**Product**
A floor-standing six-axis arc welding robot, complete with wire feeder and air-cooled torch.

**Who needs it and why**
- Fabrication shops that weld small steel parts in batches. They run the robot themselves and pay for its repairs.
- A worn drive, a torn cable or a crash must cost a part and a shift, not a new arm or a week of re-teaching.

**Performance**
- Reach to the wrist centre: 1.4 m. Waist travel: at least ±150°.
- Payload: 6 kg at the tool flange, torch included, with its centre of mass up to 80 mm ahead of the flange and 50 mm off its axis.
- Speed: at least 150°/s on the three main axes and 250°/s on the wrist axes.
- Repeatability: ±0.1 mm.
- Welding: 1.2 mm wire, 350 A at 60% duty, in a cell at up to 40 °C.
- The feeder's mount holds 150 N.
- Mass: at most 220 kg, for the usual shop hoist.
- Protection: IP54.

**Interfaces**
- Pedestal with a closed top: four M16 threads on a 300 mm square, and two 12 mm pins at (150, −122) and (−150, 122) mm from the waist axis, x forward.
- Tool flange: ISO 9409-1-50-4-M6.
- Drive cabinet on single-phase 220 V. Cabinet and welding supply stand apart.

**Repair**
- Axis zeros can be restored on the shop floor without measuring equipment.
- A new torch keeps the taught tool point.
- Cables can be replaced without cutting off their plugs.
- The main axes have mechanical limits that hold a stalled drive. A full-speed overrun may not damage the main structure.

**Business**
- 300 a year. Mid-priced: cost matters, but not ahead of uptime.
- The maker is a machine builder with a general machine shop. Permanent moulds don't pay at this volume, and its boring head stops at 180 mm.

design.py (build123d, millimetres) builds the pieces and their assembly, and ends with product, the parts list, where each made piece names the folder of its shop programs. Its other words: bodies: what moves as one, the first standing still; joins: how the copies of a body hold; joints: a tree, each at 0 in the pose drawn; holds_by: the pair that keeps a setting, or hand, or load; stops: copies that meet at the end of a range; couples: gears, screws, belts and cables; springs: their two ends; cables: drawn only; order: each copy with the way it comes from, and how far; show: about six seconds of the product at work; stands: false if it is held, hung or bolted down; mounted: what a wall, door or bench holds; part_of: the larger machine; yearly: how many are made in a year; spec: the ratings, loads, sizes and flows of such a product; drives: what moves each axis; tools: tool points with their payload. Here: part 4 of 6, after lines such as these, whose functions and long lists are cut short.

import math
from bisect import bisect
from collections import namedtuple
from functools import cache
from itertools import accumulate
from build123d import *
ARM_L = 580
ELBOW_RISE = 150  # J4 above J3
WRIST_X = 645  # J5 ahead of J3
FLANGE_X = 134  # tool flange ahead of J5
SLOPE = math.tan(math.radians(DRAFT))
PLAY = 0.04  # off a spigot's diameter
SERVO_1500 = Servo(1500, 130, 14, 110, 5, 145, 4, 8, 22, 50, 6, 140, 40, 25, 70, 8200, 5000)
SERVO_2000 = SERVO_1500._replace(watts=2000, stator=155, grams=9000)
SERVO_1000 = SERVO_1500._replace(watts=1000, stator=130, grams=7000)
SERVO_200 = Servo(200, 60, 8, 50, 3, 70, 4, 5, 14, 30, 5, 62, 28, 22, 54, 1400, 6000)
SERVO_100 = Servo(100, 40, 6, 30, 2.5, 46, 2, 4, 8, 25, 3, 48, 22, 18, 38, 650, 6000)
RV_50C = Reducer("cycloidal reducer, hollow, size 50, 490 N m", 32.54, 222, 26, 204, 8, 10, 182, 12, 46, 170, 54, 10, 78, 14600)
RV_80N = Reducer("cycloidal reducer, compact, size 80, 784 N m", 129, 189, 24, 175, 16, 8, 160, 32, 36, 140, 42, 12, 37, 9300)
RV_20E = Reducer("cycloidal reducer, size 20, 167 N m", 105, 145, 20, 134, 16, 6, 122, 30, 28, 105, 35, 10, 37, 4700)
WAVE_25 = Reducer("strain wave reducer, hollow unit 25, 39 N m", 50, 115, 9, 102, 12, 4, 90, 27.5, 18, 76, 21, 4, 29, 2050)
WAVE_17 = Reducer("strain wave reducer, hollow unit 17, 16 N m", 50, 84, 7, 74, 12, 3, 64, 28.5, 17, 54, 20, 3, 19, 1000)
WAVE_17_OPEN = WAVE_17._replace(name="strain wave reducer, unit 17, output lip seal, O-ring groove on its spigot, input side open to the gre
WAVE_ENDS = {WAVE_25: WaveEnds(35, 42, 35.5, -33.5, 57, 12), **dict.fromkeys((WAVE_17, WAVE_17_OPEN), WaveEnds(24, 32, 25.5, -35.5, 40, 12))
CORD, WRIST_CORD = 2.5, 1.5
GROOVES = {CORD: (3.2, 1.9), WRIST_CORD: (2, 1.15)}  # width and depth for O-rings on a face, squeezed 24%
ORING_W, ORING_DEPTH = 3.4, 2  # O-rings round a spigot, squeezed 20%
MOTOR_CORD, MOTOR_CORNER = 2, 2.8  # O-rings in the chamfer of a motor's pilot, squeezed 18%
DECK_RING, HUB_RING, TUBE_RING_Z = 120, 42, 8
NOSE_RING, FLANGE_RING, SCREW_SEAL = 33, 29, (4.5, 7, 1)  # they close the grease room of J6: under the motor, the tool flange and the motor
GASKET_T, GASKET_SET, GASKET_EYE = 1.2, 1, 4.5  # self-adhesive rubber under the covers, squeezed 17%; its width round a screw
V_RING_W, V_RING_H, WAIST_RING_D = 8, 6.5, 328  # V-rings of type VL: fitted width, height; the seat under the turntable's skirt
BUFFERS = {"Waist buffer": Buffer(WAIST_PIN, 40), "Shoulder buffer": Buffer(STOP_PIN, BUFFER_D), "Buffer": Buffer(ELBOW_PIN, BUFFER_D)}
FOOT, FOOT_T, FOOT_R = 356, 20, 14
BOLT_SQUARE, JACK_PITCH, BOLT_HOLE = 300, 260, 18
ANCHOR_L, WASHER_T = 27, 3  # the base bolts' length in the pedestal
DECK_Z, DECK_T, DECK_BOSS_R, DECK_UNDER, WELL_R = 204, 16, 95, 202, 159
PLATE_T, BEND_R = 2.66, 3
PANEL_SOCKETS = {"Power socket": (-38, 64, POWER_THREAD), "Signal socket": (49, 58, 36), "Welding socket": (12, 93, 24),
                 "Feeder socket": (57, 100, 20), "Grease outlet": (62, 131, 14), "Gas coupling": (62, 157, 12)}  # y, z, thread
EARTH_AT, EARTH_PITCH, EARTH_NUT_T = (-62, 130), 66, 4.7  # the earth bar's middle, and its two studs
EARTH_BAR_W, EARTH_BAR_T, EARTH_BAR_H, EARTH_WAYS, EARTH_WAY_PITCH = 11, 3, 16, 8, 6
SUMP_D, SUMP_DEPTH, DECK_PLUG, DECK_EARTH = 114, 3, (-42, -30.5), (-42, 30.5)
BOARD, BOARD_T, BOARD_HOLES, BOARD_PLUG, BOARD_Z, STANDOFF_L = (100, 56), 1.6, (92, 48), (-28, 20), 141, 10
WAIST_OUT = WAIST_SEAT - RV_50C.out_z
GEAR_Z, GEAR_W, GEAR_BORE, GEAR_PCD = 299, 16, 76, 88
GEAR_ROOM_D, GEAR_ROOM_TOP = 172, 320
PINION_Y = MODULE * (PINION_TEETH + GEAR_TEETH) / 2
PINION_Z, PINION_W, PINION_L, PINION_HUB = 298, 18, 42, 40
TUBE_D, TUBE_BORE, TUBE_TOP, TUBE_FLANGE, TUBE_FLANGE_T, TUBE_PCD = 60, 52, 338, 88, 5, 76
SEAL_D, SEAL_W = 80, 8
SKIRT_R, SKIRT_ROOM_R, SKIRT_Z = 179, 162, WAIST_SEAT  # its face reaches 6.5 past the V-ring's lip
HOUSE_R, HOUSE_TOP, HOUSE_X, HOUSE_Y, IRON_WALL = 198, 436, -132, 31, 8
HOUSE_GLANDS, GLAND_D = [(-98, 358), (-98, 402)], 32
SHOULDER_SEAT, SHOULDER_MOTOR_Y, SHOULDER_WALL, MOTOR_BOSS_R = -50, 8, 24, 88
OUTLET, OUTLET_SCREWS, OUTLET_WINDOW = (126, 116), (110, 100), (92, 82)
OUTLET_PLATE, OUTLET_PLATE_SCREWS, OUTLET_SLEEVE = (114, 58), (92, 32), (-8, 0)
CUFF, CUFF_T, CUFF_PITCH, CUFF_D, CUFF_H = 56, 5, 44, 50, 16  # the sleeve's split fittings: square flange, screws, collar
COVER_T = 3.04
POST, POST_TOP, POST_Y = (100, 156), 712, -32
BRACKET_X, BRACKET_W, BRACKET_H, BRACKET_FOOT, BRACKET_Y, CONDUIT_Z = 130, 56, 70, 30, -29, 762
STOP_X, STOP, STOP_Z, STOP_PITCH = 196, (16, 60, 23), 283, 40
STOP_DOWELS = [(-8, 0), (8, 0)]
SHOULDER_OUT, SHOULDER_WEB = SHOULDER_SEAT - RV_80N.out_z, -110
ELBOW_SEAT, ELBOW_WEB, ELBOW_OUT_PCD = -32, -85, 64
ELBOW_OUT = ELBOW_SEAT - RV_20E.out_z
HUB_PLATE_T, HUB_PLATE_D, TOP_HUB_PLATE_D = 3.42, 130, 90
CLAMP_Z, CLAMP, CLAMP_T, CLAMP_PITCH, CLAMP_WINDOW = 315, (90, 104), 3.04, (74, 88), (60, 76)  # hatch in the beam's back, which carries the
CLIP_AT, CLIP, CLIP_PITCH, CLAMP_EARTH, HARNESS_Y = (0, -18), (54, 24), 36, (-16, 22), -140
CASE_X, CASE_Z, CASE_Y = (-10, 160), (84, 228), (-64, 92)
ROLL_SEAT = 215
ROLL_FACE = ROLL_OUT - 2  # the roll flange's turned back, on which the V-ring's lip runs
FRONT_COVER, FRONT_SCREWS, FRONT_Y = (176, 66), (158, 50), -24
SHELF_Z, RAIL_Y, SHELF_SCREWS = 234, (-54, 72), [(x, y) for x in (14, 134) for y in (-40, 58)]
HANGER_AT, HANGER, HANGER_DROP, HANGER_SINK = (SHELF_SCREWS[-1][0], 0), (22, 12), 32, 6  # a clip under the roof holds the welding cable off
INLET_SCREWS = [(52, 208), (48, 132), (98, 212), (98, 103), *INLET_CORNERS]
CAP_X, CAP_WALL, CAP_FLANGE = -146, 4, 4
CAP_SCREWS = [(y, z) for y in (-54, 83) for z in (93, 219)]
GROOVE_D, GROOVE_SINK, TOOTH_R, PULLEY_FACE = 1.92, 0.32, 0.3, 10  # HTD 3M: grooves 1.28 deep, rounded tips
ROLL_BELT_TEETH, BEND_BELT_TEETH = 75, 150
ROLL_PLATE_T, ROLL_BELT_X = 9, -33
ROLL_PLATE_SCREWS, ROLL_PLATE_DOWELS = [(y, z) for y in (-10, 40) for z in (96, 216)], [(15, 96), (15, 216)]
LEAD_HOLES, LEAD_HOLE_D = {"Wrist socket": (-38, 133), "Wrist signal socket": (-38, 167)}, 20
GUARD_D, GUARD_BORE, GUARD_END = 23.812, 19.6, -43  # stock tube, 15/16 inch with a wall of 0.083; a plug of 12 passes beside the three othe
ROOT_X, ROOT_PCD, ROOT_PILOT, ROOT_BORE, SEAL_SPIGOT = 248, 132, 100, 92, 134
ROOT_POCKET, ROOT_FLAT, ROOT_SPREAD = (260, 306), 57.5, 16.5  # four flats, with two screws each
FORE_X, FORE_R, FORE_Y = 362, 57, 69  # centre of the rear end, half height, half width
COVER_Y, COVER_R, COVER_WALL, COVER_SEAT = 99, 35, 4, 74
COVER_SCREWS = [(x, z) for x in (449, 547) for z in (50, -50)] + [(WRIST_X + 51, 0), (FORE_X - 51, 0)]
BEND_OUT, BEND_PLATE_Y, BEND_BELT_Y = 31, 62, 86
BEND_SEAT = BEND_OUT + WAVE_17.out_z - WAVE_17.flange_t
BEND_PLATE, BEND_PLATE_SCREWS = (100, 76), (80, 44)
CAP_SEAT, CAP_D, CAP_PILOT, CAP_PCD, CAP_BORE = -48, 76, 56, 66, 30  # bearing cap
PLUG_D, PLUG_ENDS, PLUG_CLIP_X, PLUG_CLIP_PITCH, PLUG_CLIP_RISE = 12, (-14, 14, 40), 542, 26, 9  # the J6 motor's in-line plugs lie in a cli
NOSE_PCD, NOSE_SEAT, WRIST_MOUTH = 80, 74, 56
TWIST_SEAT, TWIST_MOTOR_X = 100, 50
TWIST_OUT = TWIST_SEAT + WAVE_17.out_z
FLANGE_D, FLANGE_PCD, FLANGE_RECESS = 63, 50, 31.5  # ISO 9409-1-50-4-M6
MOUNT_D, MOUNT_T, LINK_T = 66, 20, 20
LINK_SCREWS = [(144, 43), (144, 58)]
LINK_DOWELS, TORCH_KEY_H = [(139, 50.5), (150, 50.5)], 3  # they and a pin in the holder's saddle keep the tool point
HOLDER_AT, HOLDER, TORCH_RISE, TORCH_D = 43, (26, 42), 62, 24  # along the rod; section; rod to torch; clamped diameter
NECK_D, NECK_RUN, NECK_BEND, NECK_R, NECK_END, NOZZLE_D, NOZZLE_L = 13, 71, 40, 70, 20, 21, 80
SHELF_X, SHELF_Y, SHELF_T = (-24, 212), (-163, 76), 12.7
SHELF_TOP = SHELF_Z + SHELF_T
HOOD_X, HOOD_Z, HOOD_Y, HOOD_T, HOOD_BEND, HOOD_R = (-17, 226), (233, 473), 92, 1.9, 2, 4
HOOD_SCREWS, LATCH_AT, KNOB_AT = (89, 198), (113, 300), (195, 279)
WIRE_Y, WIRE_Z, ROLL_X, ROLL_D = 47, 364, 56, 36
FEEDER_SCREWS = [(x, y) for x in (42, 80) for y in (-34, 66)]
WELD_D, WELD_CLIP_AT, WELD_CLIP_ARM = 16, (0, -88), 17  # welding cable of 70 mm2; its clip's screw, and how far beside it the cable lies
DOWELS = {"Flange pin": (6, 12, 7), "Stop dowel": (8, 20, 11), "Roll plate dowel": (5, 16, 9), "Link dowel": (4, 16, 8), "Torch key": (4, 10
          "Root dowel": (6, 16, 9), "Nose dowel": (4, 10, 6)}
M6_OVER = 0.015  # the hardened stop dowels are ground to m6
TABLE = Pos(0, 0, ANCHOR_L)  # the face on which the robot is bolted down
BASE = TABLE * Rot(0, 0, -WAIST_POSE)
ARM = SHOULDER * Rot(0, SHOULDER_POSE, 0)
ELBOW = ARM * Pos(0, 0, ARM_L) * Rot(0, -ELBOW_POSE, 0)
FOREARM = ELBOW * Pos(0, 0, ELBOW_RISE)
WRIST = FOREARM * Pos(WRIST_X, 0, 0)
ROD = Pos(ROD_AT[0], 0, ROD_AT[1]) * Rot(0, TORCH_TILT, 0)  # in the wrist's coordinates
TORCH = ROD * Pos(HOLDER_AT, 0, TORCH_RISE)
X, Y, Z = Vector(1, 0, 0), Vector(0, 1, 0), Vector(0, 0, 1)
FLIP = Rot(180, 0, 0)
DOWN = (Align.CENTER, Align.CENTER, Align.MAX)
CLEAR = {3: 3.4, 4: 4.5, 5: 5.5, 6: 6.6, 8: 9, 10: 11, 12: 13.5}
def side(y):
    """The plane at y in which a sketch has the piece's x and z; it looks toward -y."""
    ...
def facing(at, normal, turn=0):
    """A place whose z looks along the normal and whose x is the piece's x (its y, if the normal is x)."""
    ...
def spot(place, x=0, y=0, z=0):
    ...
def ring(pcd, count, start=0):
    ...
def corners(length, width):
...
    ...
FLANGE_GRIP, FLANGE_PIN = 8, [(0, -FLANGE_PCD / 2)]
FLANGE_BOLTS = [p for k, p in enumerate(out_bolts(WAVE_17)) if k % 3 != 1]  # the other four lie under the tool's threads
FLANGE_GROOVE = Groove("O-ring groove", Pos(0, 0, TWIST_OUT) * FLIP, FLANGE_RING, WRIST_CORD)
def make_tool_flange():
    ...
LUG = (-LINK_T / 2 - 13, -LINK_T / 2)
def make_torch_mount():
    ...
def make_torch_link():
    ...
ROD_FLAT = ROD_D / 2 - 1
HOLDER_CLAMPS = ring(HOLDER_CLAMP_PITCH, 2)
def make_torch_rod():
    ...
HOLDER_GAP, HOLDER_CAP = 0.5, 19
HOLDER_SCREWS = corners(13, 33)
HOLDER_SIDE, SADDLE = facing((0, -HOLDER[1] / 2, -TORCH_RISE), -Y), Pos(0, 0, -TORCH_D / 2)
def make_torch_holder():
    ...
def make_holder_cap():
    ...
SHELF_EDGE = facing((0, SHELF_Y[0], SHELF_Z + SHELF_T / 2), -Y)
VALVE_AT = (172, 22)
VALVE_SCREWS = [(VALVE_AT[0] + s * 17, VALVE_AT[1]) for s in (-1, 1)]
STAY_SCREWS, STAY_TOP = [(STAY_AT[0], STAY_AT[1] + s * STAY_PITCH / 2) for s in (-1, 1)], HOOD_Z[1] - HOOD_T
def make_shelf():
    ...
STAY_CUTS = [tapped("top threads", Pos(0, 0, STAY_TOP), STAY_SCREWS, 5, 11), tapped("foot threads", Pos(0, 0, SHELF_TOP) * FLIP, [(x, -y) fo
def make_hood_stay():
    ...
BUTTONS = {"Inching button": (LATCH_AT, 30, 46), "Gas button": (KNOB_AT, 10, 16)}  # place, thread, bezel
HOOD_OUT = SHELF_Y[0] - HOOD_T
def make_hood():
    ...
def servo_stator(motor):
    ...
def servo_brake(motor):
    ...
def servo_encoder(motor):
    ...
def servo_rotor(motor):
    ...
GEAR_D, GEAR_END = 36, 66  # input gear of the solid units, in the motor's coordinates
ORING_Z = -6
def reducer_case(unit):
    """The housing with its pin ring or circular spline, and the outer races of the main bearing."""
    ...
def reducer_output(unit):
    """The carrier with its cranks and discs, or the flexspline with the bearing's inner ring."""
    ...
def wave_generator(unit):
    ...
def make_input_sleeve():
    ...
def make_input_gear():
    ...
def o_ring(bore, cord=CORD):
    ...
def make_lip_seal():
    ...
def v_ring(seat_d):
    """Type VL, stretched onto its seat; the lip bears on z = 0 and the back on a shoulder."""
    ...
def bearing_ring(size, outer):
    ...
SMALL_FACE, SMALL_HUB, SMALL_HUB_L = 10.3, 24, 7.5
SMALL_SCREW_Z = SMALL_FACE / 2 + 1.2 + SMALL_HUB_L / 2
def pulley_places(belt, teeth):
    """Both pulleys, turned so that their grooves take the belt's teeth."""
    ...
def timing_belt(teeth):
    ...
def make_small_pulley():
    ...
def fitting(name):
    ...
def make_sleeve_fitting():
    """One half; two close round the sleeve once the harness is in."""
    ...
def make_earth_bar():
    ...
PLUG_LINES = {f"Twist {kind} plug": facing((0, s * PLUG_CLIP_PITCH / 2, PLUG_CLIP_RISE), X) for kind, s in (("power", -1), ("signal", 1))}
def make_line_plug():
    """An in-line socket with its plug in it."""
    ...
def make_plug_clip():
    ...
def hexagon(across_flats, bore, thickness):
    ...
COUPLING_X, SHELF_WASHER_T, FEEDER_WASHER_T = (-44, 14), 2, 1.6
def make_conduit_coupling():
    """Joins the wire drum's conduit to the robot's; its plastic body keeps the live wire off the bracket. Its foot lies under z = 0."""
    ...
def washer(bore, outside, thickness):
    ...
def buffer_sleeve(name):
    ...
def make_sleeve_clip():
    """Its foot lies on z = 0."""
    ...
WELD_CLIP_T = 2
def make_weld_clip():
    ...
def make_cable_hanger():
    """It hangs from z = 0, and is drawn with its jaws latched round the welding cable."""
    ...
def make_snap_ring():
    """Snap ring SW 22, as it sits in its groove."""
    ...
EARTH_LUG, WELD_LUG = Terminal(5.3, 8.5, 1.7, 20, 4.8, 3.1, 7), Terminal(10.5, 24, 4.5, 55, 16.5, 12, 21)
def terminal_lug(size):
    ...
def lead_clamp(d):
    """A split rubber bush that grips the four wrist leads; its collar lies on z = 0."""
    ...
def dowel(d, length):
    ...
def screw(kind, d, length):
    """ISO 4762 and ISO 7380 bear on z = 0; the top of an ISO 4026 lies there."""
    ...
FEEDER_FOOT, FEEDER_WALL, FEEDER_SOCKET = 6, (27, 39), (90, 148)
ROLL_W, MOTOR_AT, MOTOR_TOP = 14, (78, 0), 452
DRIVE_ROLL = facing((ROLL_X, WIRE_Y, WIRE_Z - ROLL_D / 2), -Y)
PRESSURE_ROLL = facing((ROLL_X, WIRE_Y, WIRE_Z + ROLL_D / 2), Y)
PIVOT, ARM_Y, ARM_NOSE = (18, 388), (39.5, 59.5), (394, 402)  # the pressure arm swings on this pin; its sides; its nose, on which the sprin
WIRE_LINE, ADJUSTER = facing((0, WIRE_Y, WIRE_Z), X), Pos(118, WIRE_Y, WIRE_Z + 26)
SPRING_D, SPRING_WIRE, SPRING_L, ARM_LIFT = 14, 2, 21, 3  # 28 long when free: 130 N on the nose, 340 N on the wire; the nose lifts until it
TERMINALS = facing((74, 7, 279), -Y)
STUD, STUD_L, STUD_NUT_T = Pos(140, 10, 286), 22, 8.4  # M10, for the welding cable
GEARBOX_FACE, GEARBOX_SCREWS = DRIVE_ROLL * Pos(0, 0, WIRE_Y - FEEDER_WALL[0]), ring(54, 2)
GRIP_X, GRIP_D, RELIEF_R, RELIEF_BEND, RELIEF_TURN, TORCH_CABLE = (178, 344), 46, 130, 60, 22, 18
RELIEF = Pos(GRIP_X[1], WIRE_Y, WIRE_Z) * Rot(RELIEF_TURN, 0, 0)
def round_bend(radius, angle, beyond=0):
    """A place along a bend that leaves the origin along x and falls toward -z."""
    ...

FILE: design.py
def make_feeder_frame():
    with BuildPart() as frame:
        block((32, 116), (-44, 74), (SHELF_TOP, SHELF_TOP + FEEDER_FOOT))
        with BuildSketch(side(FEEDER_WALL[1])):
            add(outline([(32, SHELF_TOP + 1), (116, SHELF_TOP + 1), (126, 276), (154, 276), (154, 296), (142, 330), (142, 390), (4, 404), (4, 330)], 3))
        extrude(amount=FEEDER_WALL[1] - FEEDER_WALL[0])
        rod(WIRE_LINE * Pos(0, 0, -12), 18, 12 + ROLL_X - 24)  # inlet guide
        rod(WIRE_LINE * Pos(0, 0, ROLL_X + 24), 17, FEEDER_SOCKET[0] - ROLL_X - 24)  # outlet guide
        rod(WIRE_LINE * Pos(0, 0, FEEDER_SOCKET[0]), 42, FEEDER_SOCKET[1] - FEEDER_SOCKET[0])
        rod(ADJUSTER * FLIP, 18, 10)
        rod(facing((PIVOT[0], FEEDER_WALL[1], PIVOT[1]), Y), 8, ARM_Y[1] - FEEDER_WALL[1] + 1)
        rod(facing((PIVOT[0], ARM_Y[1] + 0.5, PIVOT[1]), Y), 12, 2)
        with Locations(TERMINALS):
            Box(36, 32, FEEDER_WALL[0] - TERMINALS.position.Y, align=DOWN)  # terminal box
        with Locations(STUD * Pos(0, 3)):
            Box(26, 30, 8, align=DOWN)  # power block
        rod(STUD, 10, STUD_L)
        rod(WIRE_LINE * Pos(0, 0, -12), 3, 200, Mode.SUBTRACT)
        rod(DRIVE_ROLL, 10.06, 30, Mode.SUBTRACT)
        machine([drilled("screw holes", Pos(0, 0, SHELF_TOP + FEEDER_FOOT), FEEDER_SCREWS, CLEAR[6], FEEDER_FOOT),
                 tapped("pressure screw thread", ADJUSTER, [(0, 0)], 8, 12), drilled("motor screw holes", GEARBOX_FACE * FLIP * Pos(0, 0, 12), GEARBOX_SCREWS, CLEAR[5], 12),
                 tapped("torch socket", WIRE_LINE * Pos(0, 0, FEEDER_SOCKET[1]), [(0, 0)], 24, 16, 1.5)])
    return frame.part

def make_pressure_arm():
    (low, high), x = ARM_NOSE, ADJUSTER.position.X
    with BuildPart() as arm:
        with BuildSketch(side(ARM_Y[1])):
            add(outline([(9, 379), (68, 376), (80, low), (x + 11, low), (x + 11, high), (x - 18, high), (80, 408), (32, 408), (9, 397)], 2))
            with Locations(PIVOT):
                Circle(4.03, mode=Mode.SUBTRACT)
        extrude(amount=ARM_Y[1] - ARM_Y[0])
        add(band(8, ROLL_D + 2, -ROLL_W, ROLL_W / 2 + 0.5, PRESSURE_ROLL), mode=Mode.SUBTRACT)  # leaves the roll's pin
        rod(ADJUSTER, 9.5, 15, Mode.SUBTRACT)
    return arm.part


def make_feeder_motor():
    with BuildPart() as motor:
        rod(GEARBOX_FACE, 70, 40)  # worm gearbox
        rod(Pos(*MOTOR_AT, WIRE_Z - 8), 52, MOTOR_TOP - WIRE_Z + 8)
        rod(DRIVE_ROLL, 10.06, 50, Mode.SUBTRACT)
        machine([tapped("threads", GEARBOX_FACE * FLIP, GEARBOX_SCREWS, 5, 10)])
    return motor.part


def feed_roll(driven):
    r, half = ROLL_D / 2, ROLL_W / 2
    hub = [(5, half), (5, 49), (0, 49), (0, -half)] if driven else [(4.03, half), (4.03, -half)]
    return lathe_piece([(r, -half), (r, -0.8), (r - 0.6, 0), (r, 0.8), (r, half), *hub])


def make_pressure_screw():
    """A knob whose cup holds the spring."""
    nose = ARM_NOSE[1] - ADJUSTER.position.Z
    rim, floor, cup = nose + ARM_LIFT, nose + SPRING_L, SPRING_D / 2 + 0.6
    return lathe_piece([(0, -10), (4, -10), (4, floor), (cup, floor), (cup, rim), (10, rim), (10, floor + 3), (12, floor + 5), (12, floor + 15), (6, floor + 19), (6, floor + 25), (0, floor + 25)])


def make_pressure_spring():
    return band(SPRING_D - 2 * SPRING_WIRE, SPRING_D, 0, SPRING_L)


def make_stud_cap():
    nut = WELD_LUG.t + STUD_NUT_T + 1
    return lathe_piece([(0, STUD_L), (5, STUD_L), (5, nut), (10, nut), (10, WELD_LUG.t + 3), (11.5, WELD_LUG.t + 3), (11.5, STUD_L), (9, STUD_L + 3), (0, STUD_L + 3)])


def make_gas_valve():
    with BuildPart() as valve:
        add(plate(panel((-22, 22), (-7, 7), 3), 3, [(CLEAR[4], [(x - VALVE_AT[0], 0) for x, y in VALVE_SCREWS])]))
        block((-11, 11), (-11, 11), (0, 22))
        rod(Pos(0, 0, 22), 24, 30)
        rod(facing((0, -22, 12), Y), 9, 44)
        rod(facing((0, -22, 12), Y), 4, 44, Mode.SUBTRACT)
    return valve.part


# Torch and its cable ends

def make_power_pin():
    x = FEEDER_SOCKET[1]
    return lathe_piece([(2, x - 14), (12, x - 14), (12, x), (17, x), (17, x + 14), (12, x + 16), (12, GRIP_X[0]), (2, GRIP_X[0])])


def make_grip():
    a, b, r = *GRIP_X, GRIP_D / 2
    with BuildPart() as grip:
        add(turned([(8, a), (r - 5, a), (r - 4, a + 22), (r, a + 34), (r, b - 52), (r - 3, b - 46), (r - 3, b - 14), (r - 1, b - 12), (r - 2, b), (8, b)]))
        for x in (a + 7, a + 18):  # slots that let its end flex
            add(band(GRIP_D - 16, GRIP_D + 1, x, x + 5), mode=Mode.SUBTRACT)
    return grip.part


def make_relief():
    with BuildPart() as relief:
        with BuildSketch(Plane.YZ) as mouth:
            Circle(TORCH_CABLE / 2 + 2)
        revolve(axis=Axis((0, 0, -RELIEF_R), Y), revolution_arc=RELIEF_BEND)
        for k in range(17):
            rod(round_bend(RELIEF_R, 0.5 + RELIEF_BEND * k / 17), 31 - 0.3 * k, 3.5)
        revolve(Plane.YZ * disc(TORCH_CABLE / 2 + 0.2), Axis((0, 0, -RELIEF_R), Y), RELIEF_BEND, mode=Mode.SUBTRACT)
    return relief.part


TORCH_REAR, TORCH_NUT = -64, (17, 40)
NECK_TIP = Pos(NECK_RUN, 0, 0) * round_bend(NECK_R, NECK_BEND, NECK_END)  # in the torch's coordinates
NOZZLE_Z, NECK_SPIGOT, TIP_HOLDER_R, SLEEVE_R = 22, (8, 8), 5, 6.8


def make_torch_body():
    """The plastic jacket of the neck's copper tube; a hole under it takes the holder's key."""
    r, bore, half = TORCH_D / 2, NECK_D / 2, HOLDER[0] / 2
    profile = [(bore, TORCH_REAR), (14, TORCH_REAR), (19, TORCH_REAR + 8), (19, -half), (r, -half), (r, half + 0.2), (15, half + 0.2), (15, TORCH_NUT[0]), (bore, TORCH_NUT[0])]
    return lathe_piece(profile, [drilled("key hole", facing((0, -r, 0), -Y), [(0, 0)], DOWELS["Torch key"][0] + PLAY, TORCH_KEY_H + 0.5)])


def make_neck_nut():
    with BuildPart() as nut:
        add(hexagon(24, NECK_D, 14))
        add(turned([(NECK_D / 2, 14), (11, 14), (9, TORCH_NUT[1] - TORCH_NUT[0]), (NECK_D / 2, TORCH_NUT[1] - TORCH_NUT[0])]))
    return nut.part


def make_swan_neck():
    with BuildPart() as neck:
        with BuildLine() as path:
            Line((TORCH_REAR, 0, 0), (NECK_RUN, 0, 0))
            bend = TangentArc((NECK_RUN, 0, 0), spot(NECK_TIP, 0, 0, -NECK_END), tangent=X)
            Line(bend @ 1, NECK_TIP.position)
        with BuildSketch(Plane.YZ.offset(TORCH_REAR)):
            Circle(NECK_D / 2)
            Circle(2.5, mode=Mode.SUBTRACT)
        sweep(path=path.wire())
        rod(NECK_TIP * FLIP, *NECK_SPIGOT, Mode.SUBTRACT)
    return neck.part


def make_insulator():
    """A sleeve between the live tip holder and the nozzle's seat."""
    return lathe_piece([(TIP_HOLDER_R, 0), (9, 0), (10, 2), (10, 10), (SLEEVE_R, 10), (SLEEVE_R, NOZZLE_Z + 24), (TIP_HOLDER_R, NOZZLE_Z + 24)])


def make_nozzle_seat():
    return lathe_piece([(SLEEVE_R, 10), (9.5, 10), (9.5, NOZZLE_Z), (8.5, NOZZLE_Z), (8.5, NOZZLE_Z + 20), (SLEEVE_R, NOZZLE_Z + 20)])


def make_tip_holder():
    r, depth = NECK_SPIGOT[0] / 2, NECK_SPIGOT[1]
    profile = [(2.5, -depth), (r, -depth), (r, 0), (TIP_HOLDER_R, 0), (TIP_HOLDER_R, NOZZLE_Z + 48), (2.5, NOZZLE_Z + 48)]
    return lathe_piece(profile, [drilled("gas holes", facing(out * TIP_HOLDER_R + Z * (NOZZLE_Z + 32), out), [(0, 0)], 3.5, 2 * TIP_HOLDER_R) for out in (X, Y)])


def make_contact_tip():
    z = NOZZLE_Z + 48
    return lathe_piece([(0.7, z - 6), (2.5, z - 6), (2.5, z), (4, z), (4, NOZZLE_Z + NOZZLE_L - 10), (2.5, NOZZLE_Z + NOZZLE_L - 2), (0.7, NOZZLE_Z + NOZZLE_L - 2)])


def make_nozzle():
    r, end = NOZZLE_D / 2, NOZZLE_Z + NOZZLE_L
    return lathe_piece([(8.5, NOZZLE_Z), (r, NOZZLE_Z), (r, end - 14), (r - 1.2, end), (7.8, end), (8.5, end - 14)])


# Where the pieces stand

ALONG = facing((0, 0, 0), X)  # turned pieces on a link's x
ON_GASKET = Pos(0, 0, GASKET_SET)
PANEL_AT = BASE * PANEL * ON_GASKET
BOARD_AT = PANEL_AT * Pos(0, BOARD_Z, -STANDOFF_L) * FLIP
PINION_AT = TABLE * Pos(0, PINION_Y, PINION_Z)
BRACKET_AT = TABLE * Pos(BRACKET_X, BRACKET_Y, POST_TOP) * Rot(0, 0, -90)
COUPLING_AT = BRACKET_AT * COUPLING_FACE * Pos(0, 0, -PLATE_T)
OUTLET_CUFF, INLET_CUFF = TABLE * OUTLET_HOLE * Pos(0, 0, PLATE_T), ELBOW * INLET_MOUTH
*GLANDS, WELD_GLAND = [*[TABLE * facing((x, HOUSE_Y, z), Y) for x, z in HOUSE_GLANDS], *[ELBOW * place for place in CASE_GLANDS_AT]]
FIXTURE_PLUGS = [frame * holes.place * Pos(*p, -0.5) for frame, holes in ((BASE, BASE_FIXTURE), (TABLE, FIXTURE_THREADS)) for p in holes.points]
PLUG_CLIP = FOREARM * NEAR_FACE * Pos(PLUG_CLIP_X, 0)
CLAMP_AT = ARM * BEAM_REAR
INLETS = {name: ELBOW * INLET_REAR * Pos(*on_panel(*row[0])) for name, row in INLET_THREADS.items()}
ROLL_BELT = ELBOW * facing((ROLL_BELT_X, ROLL_MOTOR_Y, ELBOW_RISE), X, 180)
BEND_BELT = FOREARM * facing((BEND_MOTOR_X, BEND_BELT_Y, 0), -Y)
ROLL_SMALL, ROLL_LARGE = pulley_places(ROLL_BELT, ROLL_BELT_TEETH)
BEND_SMALL, BEND_LARGE = pulley_places(BEND_BELT, BEND_BELT_TEETH)
ROLL_SHAFT = ROLL_LARGE * Pos(0, 0, -ROLL_BELT_X)
ROLL_PLATE, BEND_UNIT, NOSE = ELBOW * CASE_REAR, facing((WRIST_X, BEND_SEAT + WAVE_17.flange_t, 0), -Y), WRIST * ALONG
MOUNT_AT, HOLDER_ON = NOSE * Pos(0, 0, FLANGE_X), WRIST * TORCH
FRONTS = {**{name: PANEL_AT * Pos(*on_panel(y, z), PLATE_T) for name, (y, z, d) in PANEL_SOCKETS.items()},
          **{name: ELBOW * facing((x, HOOD_OUT, z), -Y) for name, ((x, z), d, bezel) in BUTTONS.items()}}
BACKS = {name: place * Pos(0, 0, -HOOD_T if name in BUTTONS else -PLATE_T) * FLIP for name, place in FRONTS.items()}
PLUGS = [*[TABLE * SHOULDER_BACK * Pos(*p) for p in SHOULDER_PLUGS], TABLE * WAIST_FILL, *[ARM * drain.place for drain in ARM_DRAINS], ELBOW * ELBOW_PORT]
DRAIN_AT = BASE * DECK_BELOW * Pos(*DECK_PLUG)
STOPS = dict(zip(BUFFERS, (BASE * WAIST_STOP, TABLE * SHOULDER_STOP, ELBOW * ELBOW_STOP)))
PINS = [place * Pos(0, 0, BUFFERS[name].pin.nose_l - BUFFERS[name].pin.length) for name, place in STOPS.items()]
DOWEL_FACES = {"Flange pin": (MOUNT_AT, FLANGE_PIN), "Stop dowel": (TABLE * STOP_FACE, STOP_DOWELS), "Roll plate dowel": (ROLL_PLATE, [on_panel(*p) for p in ROLL_PLATE_DOWELS]),
               "Link dowel": (WRIST * facing((0, -LINK_T / 2, 0), -Y), LINK_DOWELS), "Torch key": (HOLDER_ON * SADDLE, [(0, 0)]),
               "Root dowel": (FOREARM * ALONG * Pos(0, 0, ROOT_X), ROOT_DOWEL), "Nose dowel": (WRIST * WRIST_FRONT, NOSE_DOWEL)}
BAR_STUDS = [PANEL_AT * Pos(*p, -EARTH_BAR_T) * FLIP for p in EARTH_SCREWS]
EARTH_STUDS = [BAR_STUDS[0], CLAMP_AT * Pos(*CLAMP_EARTH) * FLIP]
EARTH_TERMINALS = [EARTH_STUDS[0] * Pos(0, 0, EARTH_NUT_T) * Rot(0, 0, 190), BASE * DECK_BELOW * Pos(*DECK_EARTH) * Rot(0, 0, 180), EARTH_STUDS[1] * Pos(0, 0, EARTH_NUT_T)]
WELD_LUG_AT, WELD_CLIP = ELBOW * STUD * Rot(0, 0, -120), ELBOW * Pos(*WELD_CLIP_AT, SHELF_TOP)
CABLE_HANGER = ELBOW * Pos(*HANGER_AT, CASE_ROOF - SLOPE * HANGER[1] / 2)  # its foot bridges the ridge of the roof's draft
SPRING_AT = ELBOW * Pos(ADJUSTER.position.X, WIRE_Y, ARM_NOSE[1])
WRIST_SOCKETS = {name: ROLL_PLATE * Pos(*on_panel(*at), ROLL_PLATE_T) for name, at in LEAD_HOLES.items()}
TUBE_BEARING_AT = ROLL_SHAFT * Pos(0, 0, ROLL_BELT_X - PULLEY_FACE / 2)
GASKETS = {"Panel gasket-1": (BASE * PANEL, "Base"), "Outlet gasket-1": (TABLE * OUTLET_FACE, "Turntable"), "Front gasket-1": (ELBOW * FRONT_FACE, "Elbow housing"), "Cap gasket-1": (ELBOW * CAP_FACE, "Roll plate"),
           "Forearm gasket-1": (FOREARM * NEAR_FACE, "Forearm"), "Forearm gasket-2": (FOREARM * FAR_FACE, "Forearm")}  # where each lies, and what it is stuck on

# Each axis: its motor with the places of stator and rotor, its reducer with those of case, output and input
Drive = namedtuple("Drive", "motor stator rotor unit case output input")
DRIVES = {
    "Waist": Drive(SERVO_1500, TABLE * WAIST_MOTOR, TABLE * WAIST_MOTOR, RV_50C, TABLE * WAIST_UNIT, BASE * WAIST_UNIT, TABLE * WAIST_UNIT),
    "Shoulder": Drive(SERVO_2000, TABLE * SHOULDER_BACK, TABLE * SHOULDER_BACK, RV_80N, TABLE * SHOULDER_UNIT, ARM * facing((0, SHOULDER_SEAT, 0), -Y), TABLE * SHOULDER_BACK),
    "Elbow": Drive(SERVO_1000, ELBOW * ELBOW_REAR, ELBOW * ELBOW_REAR, RV_20E, ELBOW * ELBOW_UNIT, ARM * Pos(0, 0, ARM_L) * ELBOW_UNIT, ELBOW * ELBOW_REAR),
    "Roll": Drive(SERVO_200, ROLL_BELT * Pos(0, 0, CASE_X[0] - ROLL_BELT_X) * Rot(0, 0, 180), ROLL_SMALL * Pos(0, 0, CASE_X[0] - ROLL_BELT_X), WAVE_25, ELBOW * ROLL_UNIT, ELBOW * ROLL_UNIT, ROLL_SHAFT * Pos(0, 0, ROLL_SEAT)),
    "Bend": Drive(SERVO_200, BEND_BELT * Pos(0, 0, BEND_BELT_Y - BEND_PLATE_Y) * Rot(0, 0, 90), BEND_SMALL * Pos(0, 0, BEND_BELT_Y - BEND_PLATE_Y), WAVE_17, FOREARM * BEND_UNIT, FOREARM * BEND_UNIT,
                  BEND_LARGE * Pos(0, 0, BEND_BELT_Y - BEND_SEAT - WAVE_17.flange_t)),
    "Twist": Drive(SERVO_100, NOSE * Pos(0, 0, TWIST_MOTOR_X) * FLIP * Rot(0, 0, 90), NOSE * Pos(0, 0, TWIST_MOTOR_X) * FLIP, WAVE_17_OPEN, *[NOSE * Pos(0, 0, TWIST_SEAT)] * 3),
}
WAIST, SHOULDER_DRIVE, ELBOW_DRIVE, ROLL, BEND, TWIST = DRIVES.values()

Screws = namedtuple("Screws", "body size places")


def screws(body, d, length, face, lift, points=((0, 0),), kind="ISO4762"):
    """Screws whose heads bear at the points, lift above a face."""
    return Screws(body, (kind, d, length), [face * Pos(x, y, lift) for x, y in points])


def case_screws(body, drive, length):
    return screws(body, drive.unit.thread, length, drive.case, drive.unit.flange_t, case_bolts(drive.unit))


def output_screws(body, drive, length, grip):
    return screws(body, drive.unit.out_thread, length, drive.output, drive.unit.out_z + grip, out_bolts(drive.unit))


def input_screws(body, drive, grip):
    ends = WAVE_ENDS[drive.unit]
    return screws(body, 3, 8, drive.input * FLIP, grip - ends.input_z, ring(ends.input_pcd, 6))


def motor_screws(body, drive, length, plate_t=0):
    """Through the flange of a large motor; through its plate into the flange of a small one."""
    m = drive.motor
    if plate_t:
        return screws(body, m.thread, length, drive.stator * FLIP, plate_t, [(x, -y) for x, y in motor_bolts(m)])
    return screws(body, m.thread, length, drive.stator, m.flange_t, motor_bolts(m))


# Cap screws are of class 12.9, black or zinc-flake coated, never electroplated; all screws, set screws and stop pins go in with thread locker.
BUTTON, GRUB = "ISO7380", "ISO4026"
SCREWS = {
    "Base bolt": screws("base", 16, WASHER_T + FOOT_T + ANCHOR_L, BASE * FOOT_TOP, WASHER_T, corners(BOLT_SQUARE, BOLT_SQUARE)),
    "Panel screw": screws("base", 5, 12, PANEL_AT, PLATE_T, PANEL_SCREWS),
    "Earth screw": screws("base", 5, 20, PANEL_AT, PLATE_T, EARTH_SCREWS),
    "Deck earth screw": screws("base", 5, 8, EARTH_TERMINALS[1], EARTH_LUG.t),
    "Standoff screw": screws("base", 3, 6, PANEL_AT, PLATE_T, BOARD_SCREWS, BUTTON),
    "Board screw": screws("base", 3, 6, BOARD_AT, BOARD_T, corners(*BOARD_HOLES), BUTTON),
    "Waist tube screw": screws("base", 5, 12, BASE * DECK_BELOW, TUBE_FLANGE_T, ring(TUBE_PCD, 4)),
    "Waist output screw": output_screws("base", WAIST, 35, WAIST_OUT - DECK_UNDER),
    "Waist case screw": case_screws("turntable", WAIST, 40),
    "Centre gear screw": screws("waist input", 5, 16, TABLE * Pos(0, 0, GEAR_Z), GEAR_W - GEAR_RECESS.depth, ring(GEAR_PCD, 6)),
    "Pinion set screw": screws("waist rotor", 6, 8, PINION_AT * facing((0, 0, PINION_SCREW_Z), Y), SERVO_1500.shaft / 2 + 8, kind=GRUB),
    "Waist motor screw": motor_screws("turntable", WAIST, 25),
    "Stop screw": screws("turntable", 6, 25, TABLE * STOP_FACE, STOP[0] - 5, STOP_SCREWS),
    "Gauge screw": Screws("turntable", ("ISO4762", 6, 8), [TABLE * place for place in GAUGE_SEATS]),
    "Outlet cover screw": screws("turntable", 4, 10, TABLE * OUTLET_FACE * ON_GASKET, COVER_T, corners(*OUTLET_SCREWS), BUTTON),
    "Outlet plate screw": screws("turntable", 4, 8, TABLE * OUTLET_MOUTH, PLATE_T, corners(*OUTLET_PLATE_SCREWS), BUTTON),
    "Outlet fitting screw": screws("turntable", 4, 14, OUTLET_CUFF, CUFF_T, CUFF_SCREWS),
    "Bracket screw": screws("turntable", 5, 10, BRACKET_AT, PLATE_T, BRACKET_HOLES),
    "Coupling screw": screws("turntable", 4, 8, COUPLING_AT, PLATE_T, COUPLING_SCREWS, BUTTON),
    "Shoulder case screw": case_screws("turntable", SHOULDER_DRIVE, 35),
    "Shoulder motor screw": motor_screws("turntable", SHOULDER_DRIVE, 25),
    "Shoulder gear screw": screws("shoulder rotor", 6, 30, SHOULDER_DRIVE.input * FLIP, GEAR_END),
    "Shoulder output screw": output_screws("lower arm", SHOULDER_DRIVE, 40, SHOULDER_OUT - SHOULDER_WEB + HUB_PLATE_T),
    "Clamp screw": screws("lower arm", 5, 12, CLAMP_AT, CLAMP_T, CLAMP_SCREWS, BUTTON),
    "Clip screw": screws("lower arm", 5, 10, CLAMP_AT, CLAMP_T, CLIP_SCREWS, BUTTON),
    "Arm earth screw": screws("lower arm", 5, 16, CLAMP_AT, CLAMP_T, [CLAMP_EARTH], BUTTON),
    "Elbow output screw": output_screws("lower arm", ELBOW_DRIVE, 35, ELBOW_OUT - ELBOW_WEB + HUB_PLATE_T),
    "Elbow case screw": case_screws("elbow", ELBOW_DRIVE, 30),
    "Elbow motor screw": motor_screws("elbow", ELBOW_DRIVE, 25),
    "Elbow gear screw": screws("elbow rotor", 6, 30, ELBOW_DRIVE.input * FLIP, GEAR_END),
    "Front cover screw": screws("elbow", 4, 10, ELBOW * FRONT_FACE * ON_GASKET, COVER_T, corners(*FRONT_SCREWS), BUTTON),
    "Inlet box screw": screws("elbow", 4, 14, ELBOW * INLET_PAD, 6, INLET_SCREWS),
    "Inlet fitting screw": screws("elbow", 4, 12, INLET_CUFF, CUFF_T, CUFF_SCREWS),
    "Roll plate screw": screws("elbow", 5, 16, ROLL_PLATE, ROLL_PLATE_T, [on_panel(*p) for p in ROLL_PLATE_SCREWS]),
    "Rear cap screw": screws("elbow", 4, 20, ELBOW * CAP_FACE * ON_GASKET, CAP_FLANGE, [on_panel(*p) for p in CAP_SCREWS]),
    "Roll motor screw": motor_screws("elbow", ROLL, 16, ROLL_PLATE_T),
    "Roll motor set screw": screws("roll rotor", 4, 5, ROLL_SMALL * facing((0, 0, SMALL_SCREW_Z), Y), SMALL_HUB / 2, kind=GRUB),
    "Roll pulley set screw": screws("roll input", 4, 6, ROLL_SHAFT * facing((0, 0, ROLL_PULLEY_SCREW_X), X), DRIVE_FLAT + 6, kind=GRUB),
    "Roll input screw": input_screws("roll input", ROLL, 5),
    "Roll case screw": case_screws("elbow", ROLL, 16),
    "Roll output screw": output_screws("forearm", ROLL, 16, ROLL_FLANGE_GRIP),
    "Root screw": screws("forearm", 6, 25, FOREARM * ALONG, ROOT_POCKET[0], ROOT_BOLTS),
    "Bend case screw": screws("forearm", 3, 16, BEND.case * FLIP, 0, case_bolts(WAVE_17)),
    "Bend motor screw": motor_screws("forearm", BEND, 10, HUB_PLATE_T),
    "Bend plate screw": screws("forearm", 4, 12, FOREARM * BEND_PLATE_AT, HUB_PLATE_T, corners(*BEND_PLATE_SCREWS)),
    "Bend motor set screw": screws("bend rotor", 4, 5, BEND_SMALL * facing((0, 0, SMALL_SCREW_Z), Y), SMALL_HUB / 2, kind=GRUB),
    "Bend input screw": input_screws("bend input", BEND, PULLEY_FACE / 2 - BEND_PULLEY_SEAT),
    "Bend output screw": output_screws("wrist", BEND, 10, WRIST_GRIP),
    "Bearing cap screw": screws("forearm", 4, 12, FOREARM * BEARING_FACE, 6, ring(CAP_PCD, 4, 45)),
    "Plug clip screw": screws("forearm", 4, 10, PLUG_CLIP, 3),
    "Near cover screw": screws("forearm", 4, 12, FOREARM * NEAR_FACE * ON_GASKET, COVER_SEAT - FORE_Y, COVER_SCREWS),
    "Far cover screw": screws("forearm", 4, 12, FOREARM * FAR_FACE * ON_GASKET, COVER_SEAT - FORE_Y, COVER_SCREWS),
    "Nose screw": screws("wrist", 4, 20, NOSE, NOSE_SEAT, NOSE_BOLTS),
    "Twist motor screw": motor_screws("wrist", TWIST, 14, 6 + SCREW_SEAL[2]),
    "Twist input screw": input_screws("twist rotor", TWIST, 4),
    "Twist case screw": case_screws("wrist", TWIST, 12),
    "Twist output screw": screws("flange", 3, 12, NOSE, TWIST_OUT + FLANGE_GRIP, FLANGE_BOLTS),
    "Mount screw": screws("flange", 6, 20, MOUNT_AT, MOUNT_T - 7, ring(FLANGE_PCD, 4, 45)),
    "Link screw": screws("flange", 6, 30, WRIST * facing((0, LUG[0], 0), -Y), 0, LINK_SCREWS),
    "Link clamp screw": screws("flange", 5, 10, WRIST * ROD, ROD_FLAT + 10),
    "Holder clamp screw": screws("flange", 5, 20, HOLDER_ON * HOLDER_SIDE, ROD_FLAT + 20 - HOLDER[1] / 2, HOLDER_CLAMPS),
    "Holder cap screw": screws("flange", 4, 25, HOLDER_ON, HOLDER_CAP, HOLDER_SCREWS),

    "Shelf screw": screws("elbow", 8, 30, ELBOW, SHELF_TOP + SHELF_WASHER_T, SHELF_SCREWS),
    "Feeder screw": screws("elbow", 6, 20, ELBOW, SHELF_TOP + FEEDER_FOOT + FEEDER_WASHER_T, FEEDER_SCREWS),
    "Gearbox screw": screws("elbow", 5, 20, ELBOW * GEARBOX_FACE * FLIP, FEEDER_WALL[1] - FEEDER_WALL[0], GEARBOX_SCREWS),
    "Valve screw": screws("elbow", 4, 12, ELBOW, SHELF_TOP + 3, VALVE_SCREWS),
    "Weld clip screw": screws("elbow", 5, 12, WELD_CLIP, WELD_CLIP_T),
    "Hanger screw": screws("elbow", 5, 16, ELBOW, SHELF_Z - HANGER_SINK, [HANGER_AT]),
    "Stay screw": screws("elbow", 5, 20, ELBOW * STAY_CUTS[1].place, SHELF_T, STAY_CUTS[1].points, BUTTON),
    "Roof screw": screws("elbow", 5, 10, ELBOW, HOOD_Z[1], STAY_SCREWS, BUTTON),
    "Hood screw": screws("elbow", 5, 12, ELBOW * SHELF_EDGE, HOOD_T, [(x, 0) for x in HOOD_SCREWS]),
}


def in_groove(groove):
    return groove.place * Pos(0, 0, groove.cord / 2 - GROOVES[groove.cord][1])


def fitted(name):
    return [place * screw(*SCREWS[name].size) for place in SCREWS[name].places]


def pinned(name):
    (d, length, depth), (face, points) = DOWELS[name], DOWEL_FACES[name]
    return [face * Pos(*p, -depth) * dowel(d + M6_OVER * (name == "Stop dowel"), length) for p in points]


if __name__ == "__main__":
    plug, gland, cuff, cover = fitting("Grease plug"), fitting("Cable gland"), make_sleeve_fitting(), make_forearm_cover()
    fixture_plug, wrist_plug, screw_seal = fitting("Fixture plug"), fitting("Wrist grease plug"), washer(*SCREW_SEAL)
    terminal, forearm_gasket = terminal_lug(EARTH_LUG), make_forearm_gasket()
    motor_ring, hub_ring, earth_nut, feeder_washer = o_ring(SERVO_1500.pilot, MOTOR_CORD), o_ring(HUB_RING), hexagon(8, 5, EARTH_NUT_T), washer(6.4, 12, FEEDER_WASHER_T)
    standoff, base_washer, shelf_washer = hexagon(5.5, 3, STANDOFF_L), washer(17, 30, WASHER_T), washer(8.4, 24, SHELF_WASHER_T)
    assembly = Compound(children=[
        BASE * make_base(),  # Base-1
        *[place * Pos(0, 0, -WASHER_T) * base_washer for place in SCREWS["Base bolt"].places],  # Base washer
        PANEL_AT * make_connector_plate(),  # Connector plate-1
        BASE * PANEL * make_panel_gasket(),  # Panel gasket-1
        *[stud * Pos(0, 0, z) * earth_nut for stud in EARTH_STUDS for z in (0, EARTH_NUT_T + EARTH_LUG.t)],  # Earth nut
        BAR_STUDS[1] * earth_nut,  # Earth nut-5
        PANEL_AT * EARTH_BAR * make_earth_bar(),  # Earth bar-1
        *[place * terminal for place in EARTH_TERMINALS],  # Earth terminal
        *[PANEL_AT * Pos(*p, -STANDOFF_L) * standoff for p in BOARD_SCREWS],  # Standoff
        BOARD_AT * make_battery_board(),  # Battery board-1
        BASE * Pos(0, 0, DECK_UNDER) * make_waist_tube(),  # Waist tube-1
        BASE * Pos(0, 0, DECK_UNDER + TUBE_RING_Z) * o_ring(TUBE_D - 2 * ORING_DEPTH),  # Tube O-ring-1
        BASE * in_groove(DECK_GROOVE) * o_ring(DECK_RING),  # Deck O-ring-1
        DRAIN_AT * fitting("Drain fitting"),  # Drain fitting-1
        BASE * Pos(0, 0, SKIRT_Z) * FLIP * v_ring(WAIST_RING_D),  # Skirt seal-1
        TABLE * make_turntable(),  # Turntable-1
        TABLE * Pos(0, 0, GEAR_ROOM_TOP + SEAL_W) * FLIP * make_lip_seal(),  # Waist seal-1
        TABLE * Pos(0, 0, GEAR_Z) * make_centre_gear(),  # Centre gear-1
        PINION_AT * make_pinion(),  # Pinion-1
        TABLE * STOP_FACE * make_waist_stop(),  # Waist stop-1
        *pinned("Stop dowel"),  # Stop dowel
        TABLE * OUTLET_FACE * make_outlet_gasket(),  # Outlet gasket-1
        TABLE * OUTLET_FACE * ON_GASKET * make_outlet_cover(),  # Outlet cover-1
        TABLE * OUTLET_MOUTH * make_outlet_plate(),  # Outlet plate-1
        BRACKET_AT * make_conduit_bracket(),  # Conduit bracket-1
        COUPLING_AT * make_conduit_coupling(),  # Conduit coupling-1
        ARM * make_lower_arm(),  # Lower arm-1
        ARM * LOW_WEB * make_shoulder_plate(),  # Shoulder plate-1
        ARM * TOP_WEB * make_elbow_plate(),  # Elbow plate-1
        CLAMP_AT * make_sleeve_clamp(),  # Sleeve clamp-1
        CLAMP_AT * Pos(*CLIP_AT) * FLIP * make_sleeve_clip(),  # Sleeve clip-1
        *[ARM * in_groove(groove) * hub_ring for groove in HUB_GROOVES],  # Hub O-ring
        ELBOW * make_elbow_housing(),  # Elbow housing-1
        ELBOW * FRONT_FACE * make_front_gasket(),  # Front gasket-1
        ELBOW * FRONT_FACE * ON_GASKET * make_front_cover(),  # Front cover-1
        ELBOW * make_inlet_box(),  # Inlet box-1
        ELBOW * CAP_FACE * make_cap_gasket(),  # Cap gasket-1
        ELBOW * Pos(-GASKET_SET, 0, 0) * make_rear_cap(),  # Rear cap-1
        ROLL_PLATE * make_roll_plate(),  # Roll plate-1
        *pinned("Roll plate dowel"),  # Roll plate dowel
        ROLL_SHAFT * Pos(0, 0, CASE_X[0]) * FLIP * bearing_ring(ROLL_BEARING, True),  # Roll bearing outer-1
        ROLL_SHAFT * Pos(0, 0, CASE_X[0]) * FLIP * bearing_ring(ROLL_BEARING, False),  # Roll bearing inner-1
        ROLL_SHAFT * make_drive_shaft(),  # Drive shaft-1
        ROLL_LARGE * FLIP * make_roll_pulley(),  # Roll pulley-1
        TUBE_BEARING_AT * bearing_ring(TUBE_BEARING, True),  # Tube bearing outer-1
        TUBE_BEARING_AT * bearing_ring(TUBE_BEARING, False),  # Tube bearing inner-1
        ROLL_SMALL * make_small_pulley(),  # Motor pulley-1
        ROLL_BELT * timing_belt(ROLL_BELT_TEETH),  # Roll belt-1
        FOREARM * ALONG * make_roll_flange(),  # Roll flange-1
        FOREARM * ALONG * Pos(0, 0, ROLL_FACE) * FLIP * v_ring(SEAL_SPIGOT),  # Roll seal-1
        *pinned("Root dowel"),  # Root dowel
        FOREARM * ALONG * make_roll_tube(),  # Roll tube-1
        FOREARM * ALONG * Pos(0, 0, SNAP_X) * make_snap_ring(),  # Snap ring-1
        WRIST_SOCKETS["Wrist socket"] * fitting("Wrist socket"),  # Wrist socket-1
        WRIST_SOCKETS["Wrist signal socket"] * fitting("Wrist signal socket"),  # Wrist signal socket-1
        FOREARM * ALONG * Pos(0, 0, GUARD_SEAT) * lead_clamp(GUARD_BORE),  # Tube cord grip-1
        FOREARM * make_forearm(),  # Forearm-1
        *[FOREARM * face * forearm_gasket for face in (NEAR_FACE, FAR_FACE)],  # Forearm gasket
        *[FOREARM * Rot(turn, 0, 0) * Pos(0, -GASKET_SET, 0) * cover for turn in (0, 180)],  # Forearm cover
        FOREARM * BEND_PLATE_AT * make_bend_plate(),  # Bend plate-1
        BEND_LARGE * FLIP * make_bend_pulley(),  # Bend pulley-1
        BEND_SMALL * make_small_pulley(),  # Motor pulley-2
        BEND_BELT * timing_belt(BEND_BELT_TEETH),  # Bend belt-1
        FOREARM * BEARING_FACE * make_bearing_cap(),  # Bearing cap-1
        PLUG_CLIP * make_plug_clip(),  # Plug clip-1
        PLUG_CLIP * PLUG_LINES["Twist power plug"] * make_line_plug(),  # Twist power plug-1
        PLUG_CLIP * PLUG_LINES["Twist signal plug"] * make_line_plug(),  # Twist signal plug-1
        WRIST * WRIST_NEAR * FLIP * bearing_ring(BEND_BEARING, True),  # Bend bearing outer-1
        WRIST * WRIST_NEAR * FLIP * bearing_ring(BEND_BEARING, False),  # Bend bearing inner-1
        WRIST * make_wrist_body(),  # Wrist body-1
        NOSE * make_wrist_nose(),  # Wrist nose-1
        *pinned("Nose dowel"),  # Nose dowel
        NOSE * in_groove(NOSE_GROOVE) * o_ring(NOSE_RING, WRIST_CORD),  # Nose O-ring-1
        NOSE * in_groove(FLANGE_GROOVE) * o_ring(FLANGE_RING, WRIST_CORD),  # Flange O-ring-1
        *[place * Pos(0, 0, -SCREW_SEAL[2]) * screw_seal for place in SCREWS["Twist motor screw"].places],  # Bonded washer
        *[NOSE * port * wrist_plug for port in NOSE_PORTS],  # Wrist grease plug
        NOSE * Pos(0, 0, TWIST_IN) * make_twist_hub(),  # Twist hub-1
        NOSE * make_tool_flange(),  # Tool flange-1
        *pinned("Flange pin"),  # Flange pin
        MOUNT_AT * make_torch_mount(),  # Torch mount-1
        WRIST * ROD * make_torch_link(),  # Torch link-1
        *pinned("Link dowel"),  # Link dowel
        WRIST * ROD * ALONG * make_torch_rod(),  # Torch rod-1
        HOLDER_ON * make_torch_holder(),  # Torch holder-1
        HOLDER_ON * make_holder_cap(),  # Holder cap-1
        *pinned("Torch key"),  # Torch key
        HOLDER_ON * ALONG * make_torch_body(),  # Torch body-1
        HOLDER_ON * ALONG * Pos(0, 0, TORCH_NUT[0]) * make_neck_nut(),  # Neck nut-1
        HOLDER_ON * make_swan_neck(),  # Swan neck-1
        HOLDER_ON * NECK_TIP * make_insulator(),  # Insulator-1
        HOLDER_ON * NECK_TIP * make_nozzle_seat(),  # Nozzle seat-1
        HOLDER_ON * NECK_TIP * make_tip_holder(),  # Tip holder-1
        HOLDER_ON * NECK_TIP * make_contact_tip(),  # Contact tip-1
        HOLDER_ON * NECK_TIP * make_nozzle(),  # Gas nozzle-1
        ELBOW * make_shelf(),  # Shelf-1
        *[ELBOW * Pos(*p, SHELF_TOP) * shelf_washer for p in SHELF_SCREWS],  # Shelf washer
        ELBOW * make_hood(),  # Hood-1
        ELBOW * make_hood_stay(),  # Hood stay-1
        *[place * Pos(0, 0, -FEEDER_WASHER_T) * feeder_washer for place in SCREWS["Feeder screw"].places],  # Feeder washer
        ELBOW * make_feeder_frame(),  # Feeder frame-1
        ELBOW * make_feeder_motor(),  # Feeder motor-1
        ELBOW * DRIVE_ROLL * feed_roll(True),  # Drive roll-1
        ELBOW * PRESSURE_ROLL * feed_roll(False),  # Pressure roll-1
        ELBOW * make_pressure_arm(),  # Pressure arm-1
        SPRING_AT * make_pressure_spring(),  # Pressure spring-1
        ELBOW * ADJUSTER * make_pressure_screw(),  # Pressure screw-1
        WELD_LUG_AT * terminal_lug(WELD_LUG),  # Welding lug-1
        ELBOW * STUD * Pos(0, 0, WELD_LUG.t) * hexagon(16, 10, STUD_NUT_T),  # Stud nut-1
        ELBOW * STUD * make_stud_cap(),  # Stud cap-1
        WELD_CLIP * make_weld_clip(),  # Weld clip-1
        CABLE_HANGER * make_cable_hanger(),  # Cable hanger-1
        ELBOW * Pos(*VALVE_AT, SHELF_TOP) * make_gas_valve(),  # Gas valve-1
        ELBOW * WIRE_LINE * make_power_pin(),  # Power pin-1
        ELBOW * WIRE_LINE * make_grip(),  # Cable grip-1
        ELBOW * RELIEF * make_relief(),  # Strain relief-1
        WAIST.stator * servo_stator(WAIST.motor),  # Waist stator-1
        WAIST.stator * servo_brake(WAIST.motor),  # Waist brake-1
        WAIST.stator * servo_encoder(WAIST.motor),  # Waist encoder-1
        WAIST.rotor * servo_rotor(WAIST.motor),  # Waist rotor-1
        WAIST.case * reducer_case(WAIST.unit),  # Waist reducer case-1
        WAIST.output * reducer_output(WAIST.unit),  # Waist reducer output-1
        WAIST.input * make_input_sleeve(),  # Waist reducer input-1
        WAIST.case * Pos(0, 0, ORING_Z) * o_ring(WAIST.unit.body - 2 * ORING_DEPTH),  # Waist O-ring-1
        SHOULDER_DRIVE.stator * servo_stator(SHOULDER_DRIVE.motor),  # Shoulder stator-1
        SHOULDER_DRIVE.stator * servo_brake(SHOULDER_DRIVE.motor),  # Shoulder brake-1
        SHOULDER_DRIVE.stator * servo_encoder(SHOULDER_DRIVE.motor),  # Shoulder encoder-1
        SHOULDER_DRIVE.rotor * servo_rotor(SHOULDER_DRIVE.motor),  # Shoulder rotor-1
        SHOULDER_DRIVE.case * reducer_case(SHOULDER_DRIVE.unit),  # Shoulder reducer case-1
        SHOULDER_DRIVE.output * reducer_output(SHOULDER_DRIVE.unit),  # Shoulder reducer output-1
        SHOULDER_DRIVE.input * make_input_gear(),  # Shoulder reducer input-1
        SHOULDER_DRIVE.case * Pos(0, 0, ORING_Z) * o_ring(SHOULDER_DRIVE.unit.body - 2 * ORING_DEPTH),  # Shoulder O-ring-1
        ELBOW_DRIVE.stator * servo_stator(ELBOW_DRIVE.motor),  # Elbow stator-1
        ELBOW_DRIVE.stator * servo_brake(ELBOW_DRIVE.motor),  # Elbow brake-1
        ELBOW_DRIVE.stator * servo_encoder(ELBOW_DRIVE.motor),  # Elbow encoder-1
        ELBOW_DRIVE.rotor * servo_rotor(ELBOW_DRIVE.motor),  # Elbow rotor-1
        ELBOW_DRIVE.case * reducer_case(ELBOW_DRIVE.unit),  # Elbow reducer case-1
        ELBOW_DRIVE.output * reducer_output(ELBOW_DRIVE.unit),  # Elbow reducer output-1
        ELBOW_DRIVE.input * make_input_gear(),  # Elbow reducer input-1
        ELBOW_DRIVE.case * Pos(0, 0, ORING_Z) * o_ring(ELBOW_DRIVE.unit.body - 2 * ORING_DEPTH),  # Elbow O-ring-1
        ROLL.stator * servo_stator(ROLL.motor),  # Roll stator-1
        ROLL.stator * servo_brake(ROLL.motor),  # Roll brake-1
        ROLL.stator * servo_encoder(ROLL.motor),  # Roll encoder-1
        ROLL.rotor * servo_rotor(ROLL.motor),  # Roll rotor-1
        ROLL.case * reducer_case(ROLL.unit),  # Roll reducer case-1
        ROLL.output * reducer_output(ROLL.unit),  # Roll reducer output-1
        ROLL.input * wave_generator(ROLL.unit),  # Roll reducer input-1
        BEND.stator * servo_stator(BEND.motor),  # Bend stator-1
        BEND.stator * servo_brake(BEND.motor),  # Bend brake-1
        BEND.stator * servo_encoder(BEND.motor),  # Bend encoder-1
        BEND.rotor * servo_rotor(BEND.motor),  # Bend rotor-1
        BEND.case * reducer_case(BEND.unit),  # Bend reducer case-1
        BEND.output * reducer_output(BEND.unit),  # Bend reducer output-1
        BEND.input * wave_generator(BEND.unit),  # Bend reducer input-1
        TWIST.stator * servo_stator(TWIST.motor),  # Twist stator-1
        TWIST.stator * servo_brake(TWIST.motor),  # Twist brake-1
        TWIST.stator * servo_encoder(TWIST.motor),  # Twist encoder-1
        TWIST.rotor * servo_rotor(TWIST.motor),  # Twist rotor-1
        TWIST.case * reducer_case(TWIST.unit),  # Twist reducer case-1
        TWIST.output * reducer_output(TWIST.unit),  # Twist reducer output-1
        TWIST.input * wave_generator(TWIST.unit),  # Twist reducer input-1
        TWIST.case * Pos(0, 0, ORING_Z) * o_ring(TWIST.unit.body - 2 * ORING_DEPTH),  # Twist O-ring-1
        *[place * fixture_plug for place in FIXTURE_PLUGS],  # Fixture plug
        *[place * plug for place in PLUGS],  # Grease plug
        *[drive.stator * Pos(0, 0, -MOTOR_CORD / 2) * motor_ring for drive in (WAIST, SHOULDER_DRIVE, ELBOW_DRIVE)],  # Motor O-ring
        PINS[0] * make_waist_pin(),  # Waist pin-1
        PINS[1] * make_stop_pin(),  # Stop pin-1
        PINS[2] * make_elbow_pin(),  # Elbow pin-1
        STOPS["Waist buffer"] * buffer_sleeve("Waist buffer"),  # Waist buffer-1
        STOPS["Shoulder buffer"] * buffer_sleeve("Shoulder buffer"),  # Shoulder buffer-1
        STOPS["Buffer"] * buffer_sleeve("Buffer"),  # Buffer-1
        TABLE * REAR_STOP * fitting("Rear buffer"),  # Rear buffer-1
        *[place * gland for place in GLANDS],  # Cable gland
        WELD_GLAND * fitting("Weld gland"),  # Weld gland-1
        *[place * Rot(0, 0, turn) * cuff for turn in (0, 180) for place in (OUTLET_CUFF, INLET_CUFF)],  # Sleeve fitting
        INLETS["Feeder plug"] * fitting("Feeder plug"),  # Feeder plug-1
        INLETS["Gas fitting"] * fitting("Gas fitting"),  # Gas fitting-1
        FRONTS["Power socket"] * fitting("Power socket"),  # Power socket-1
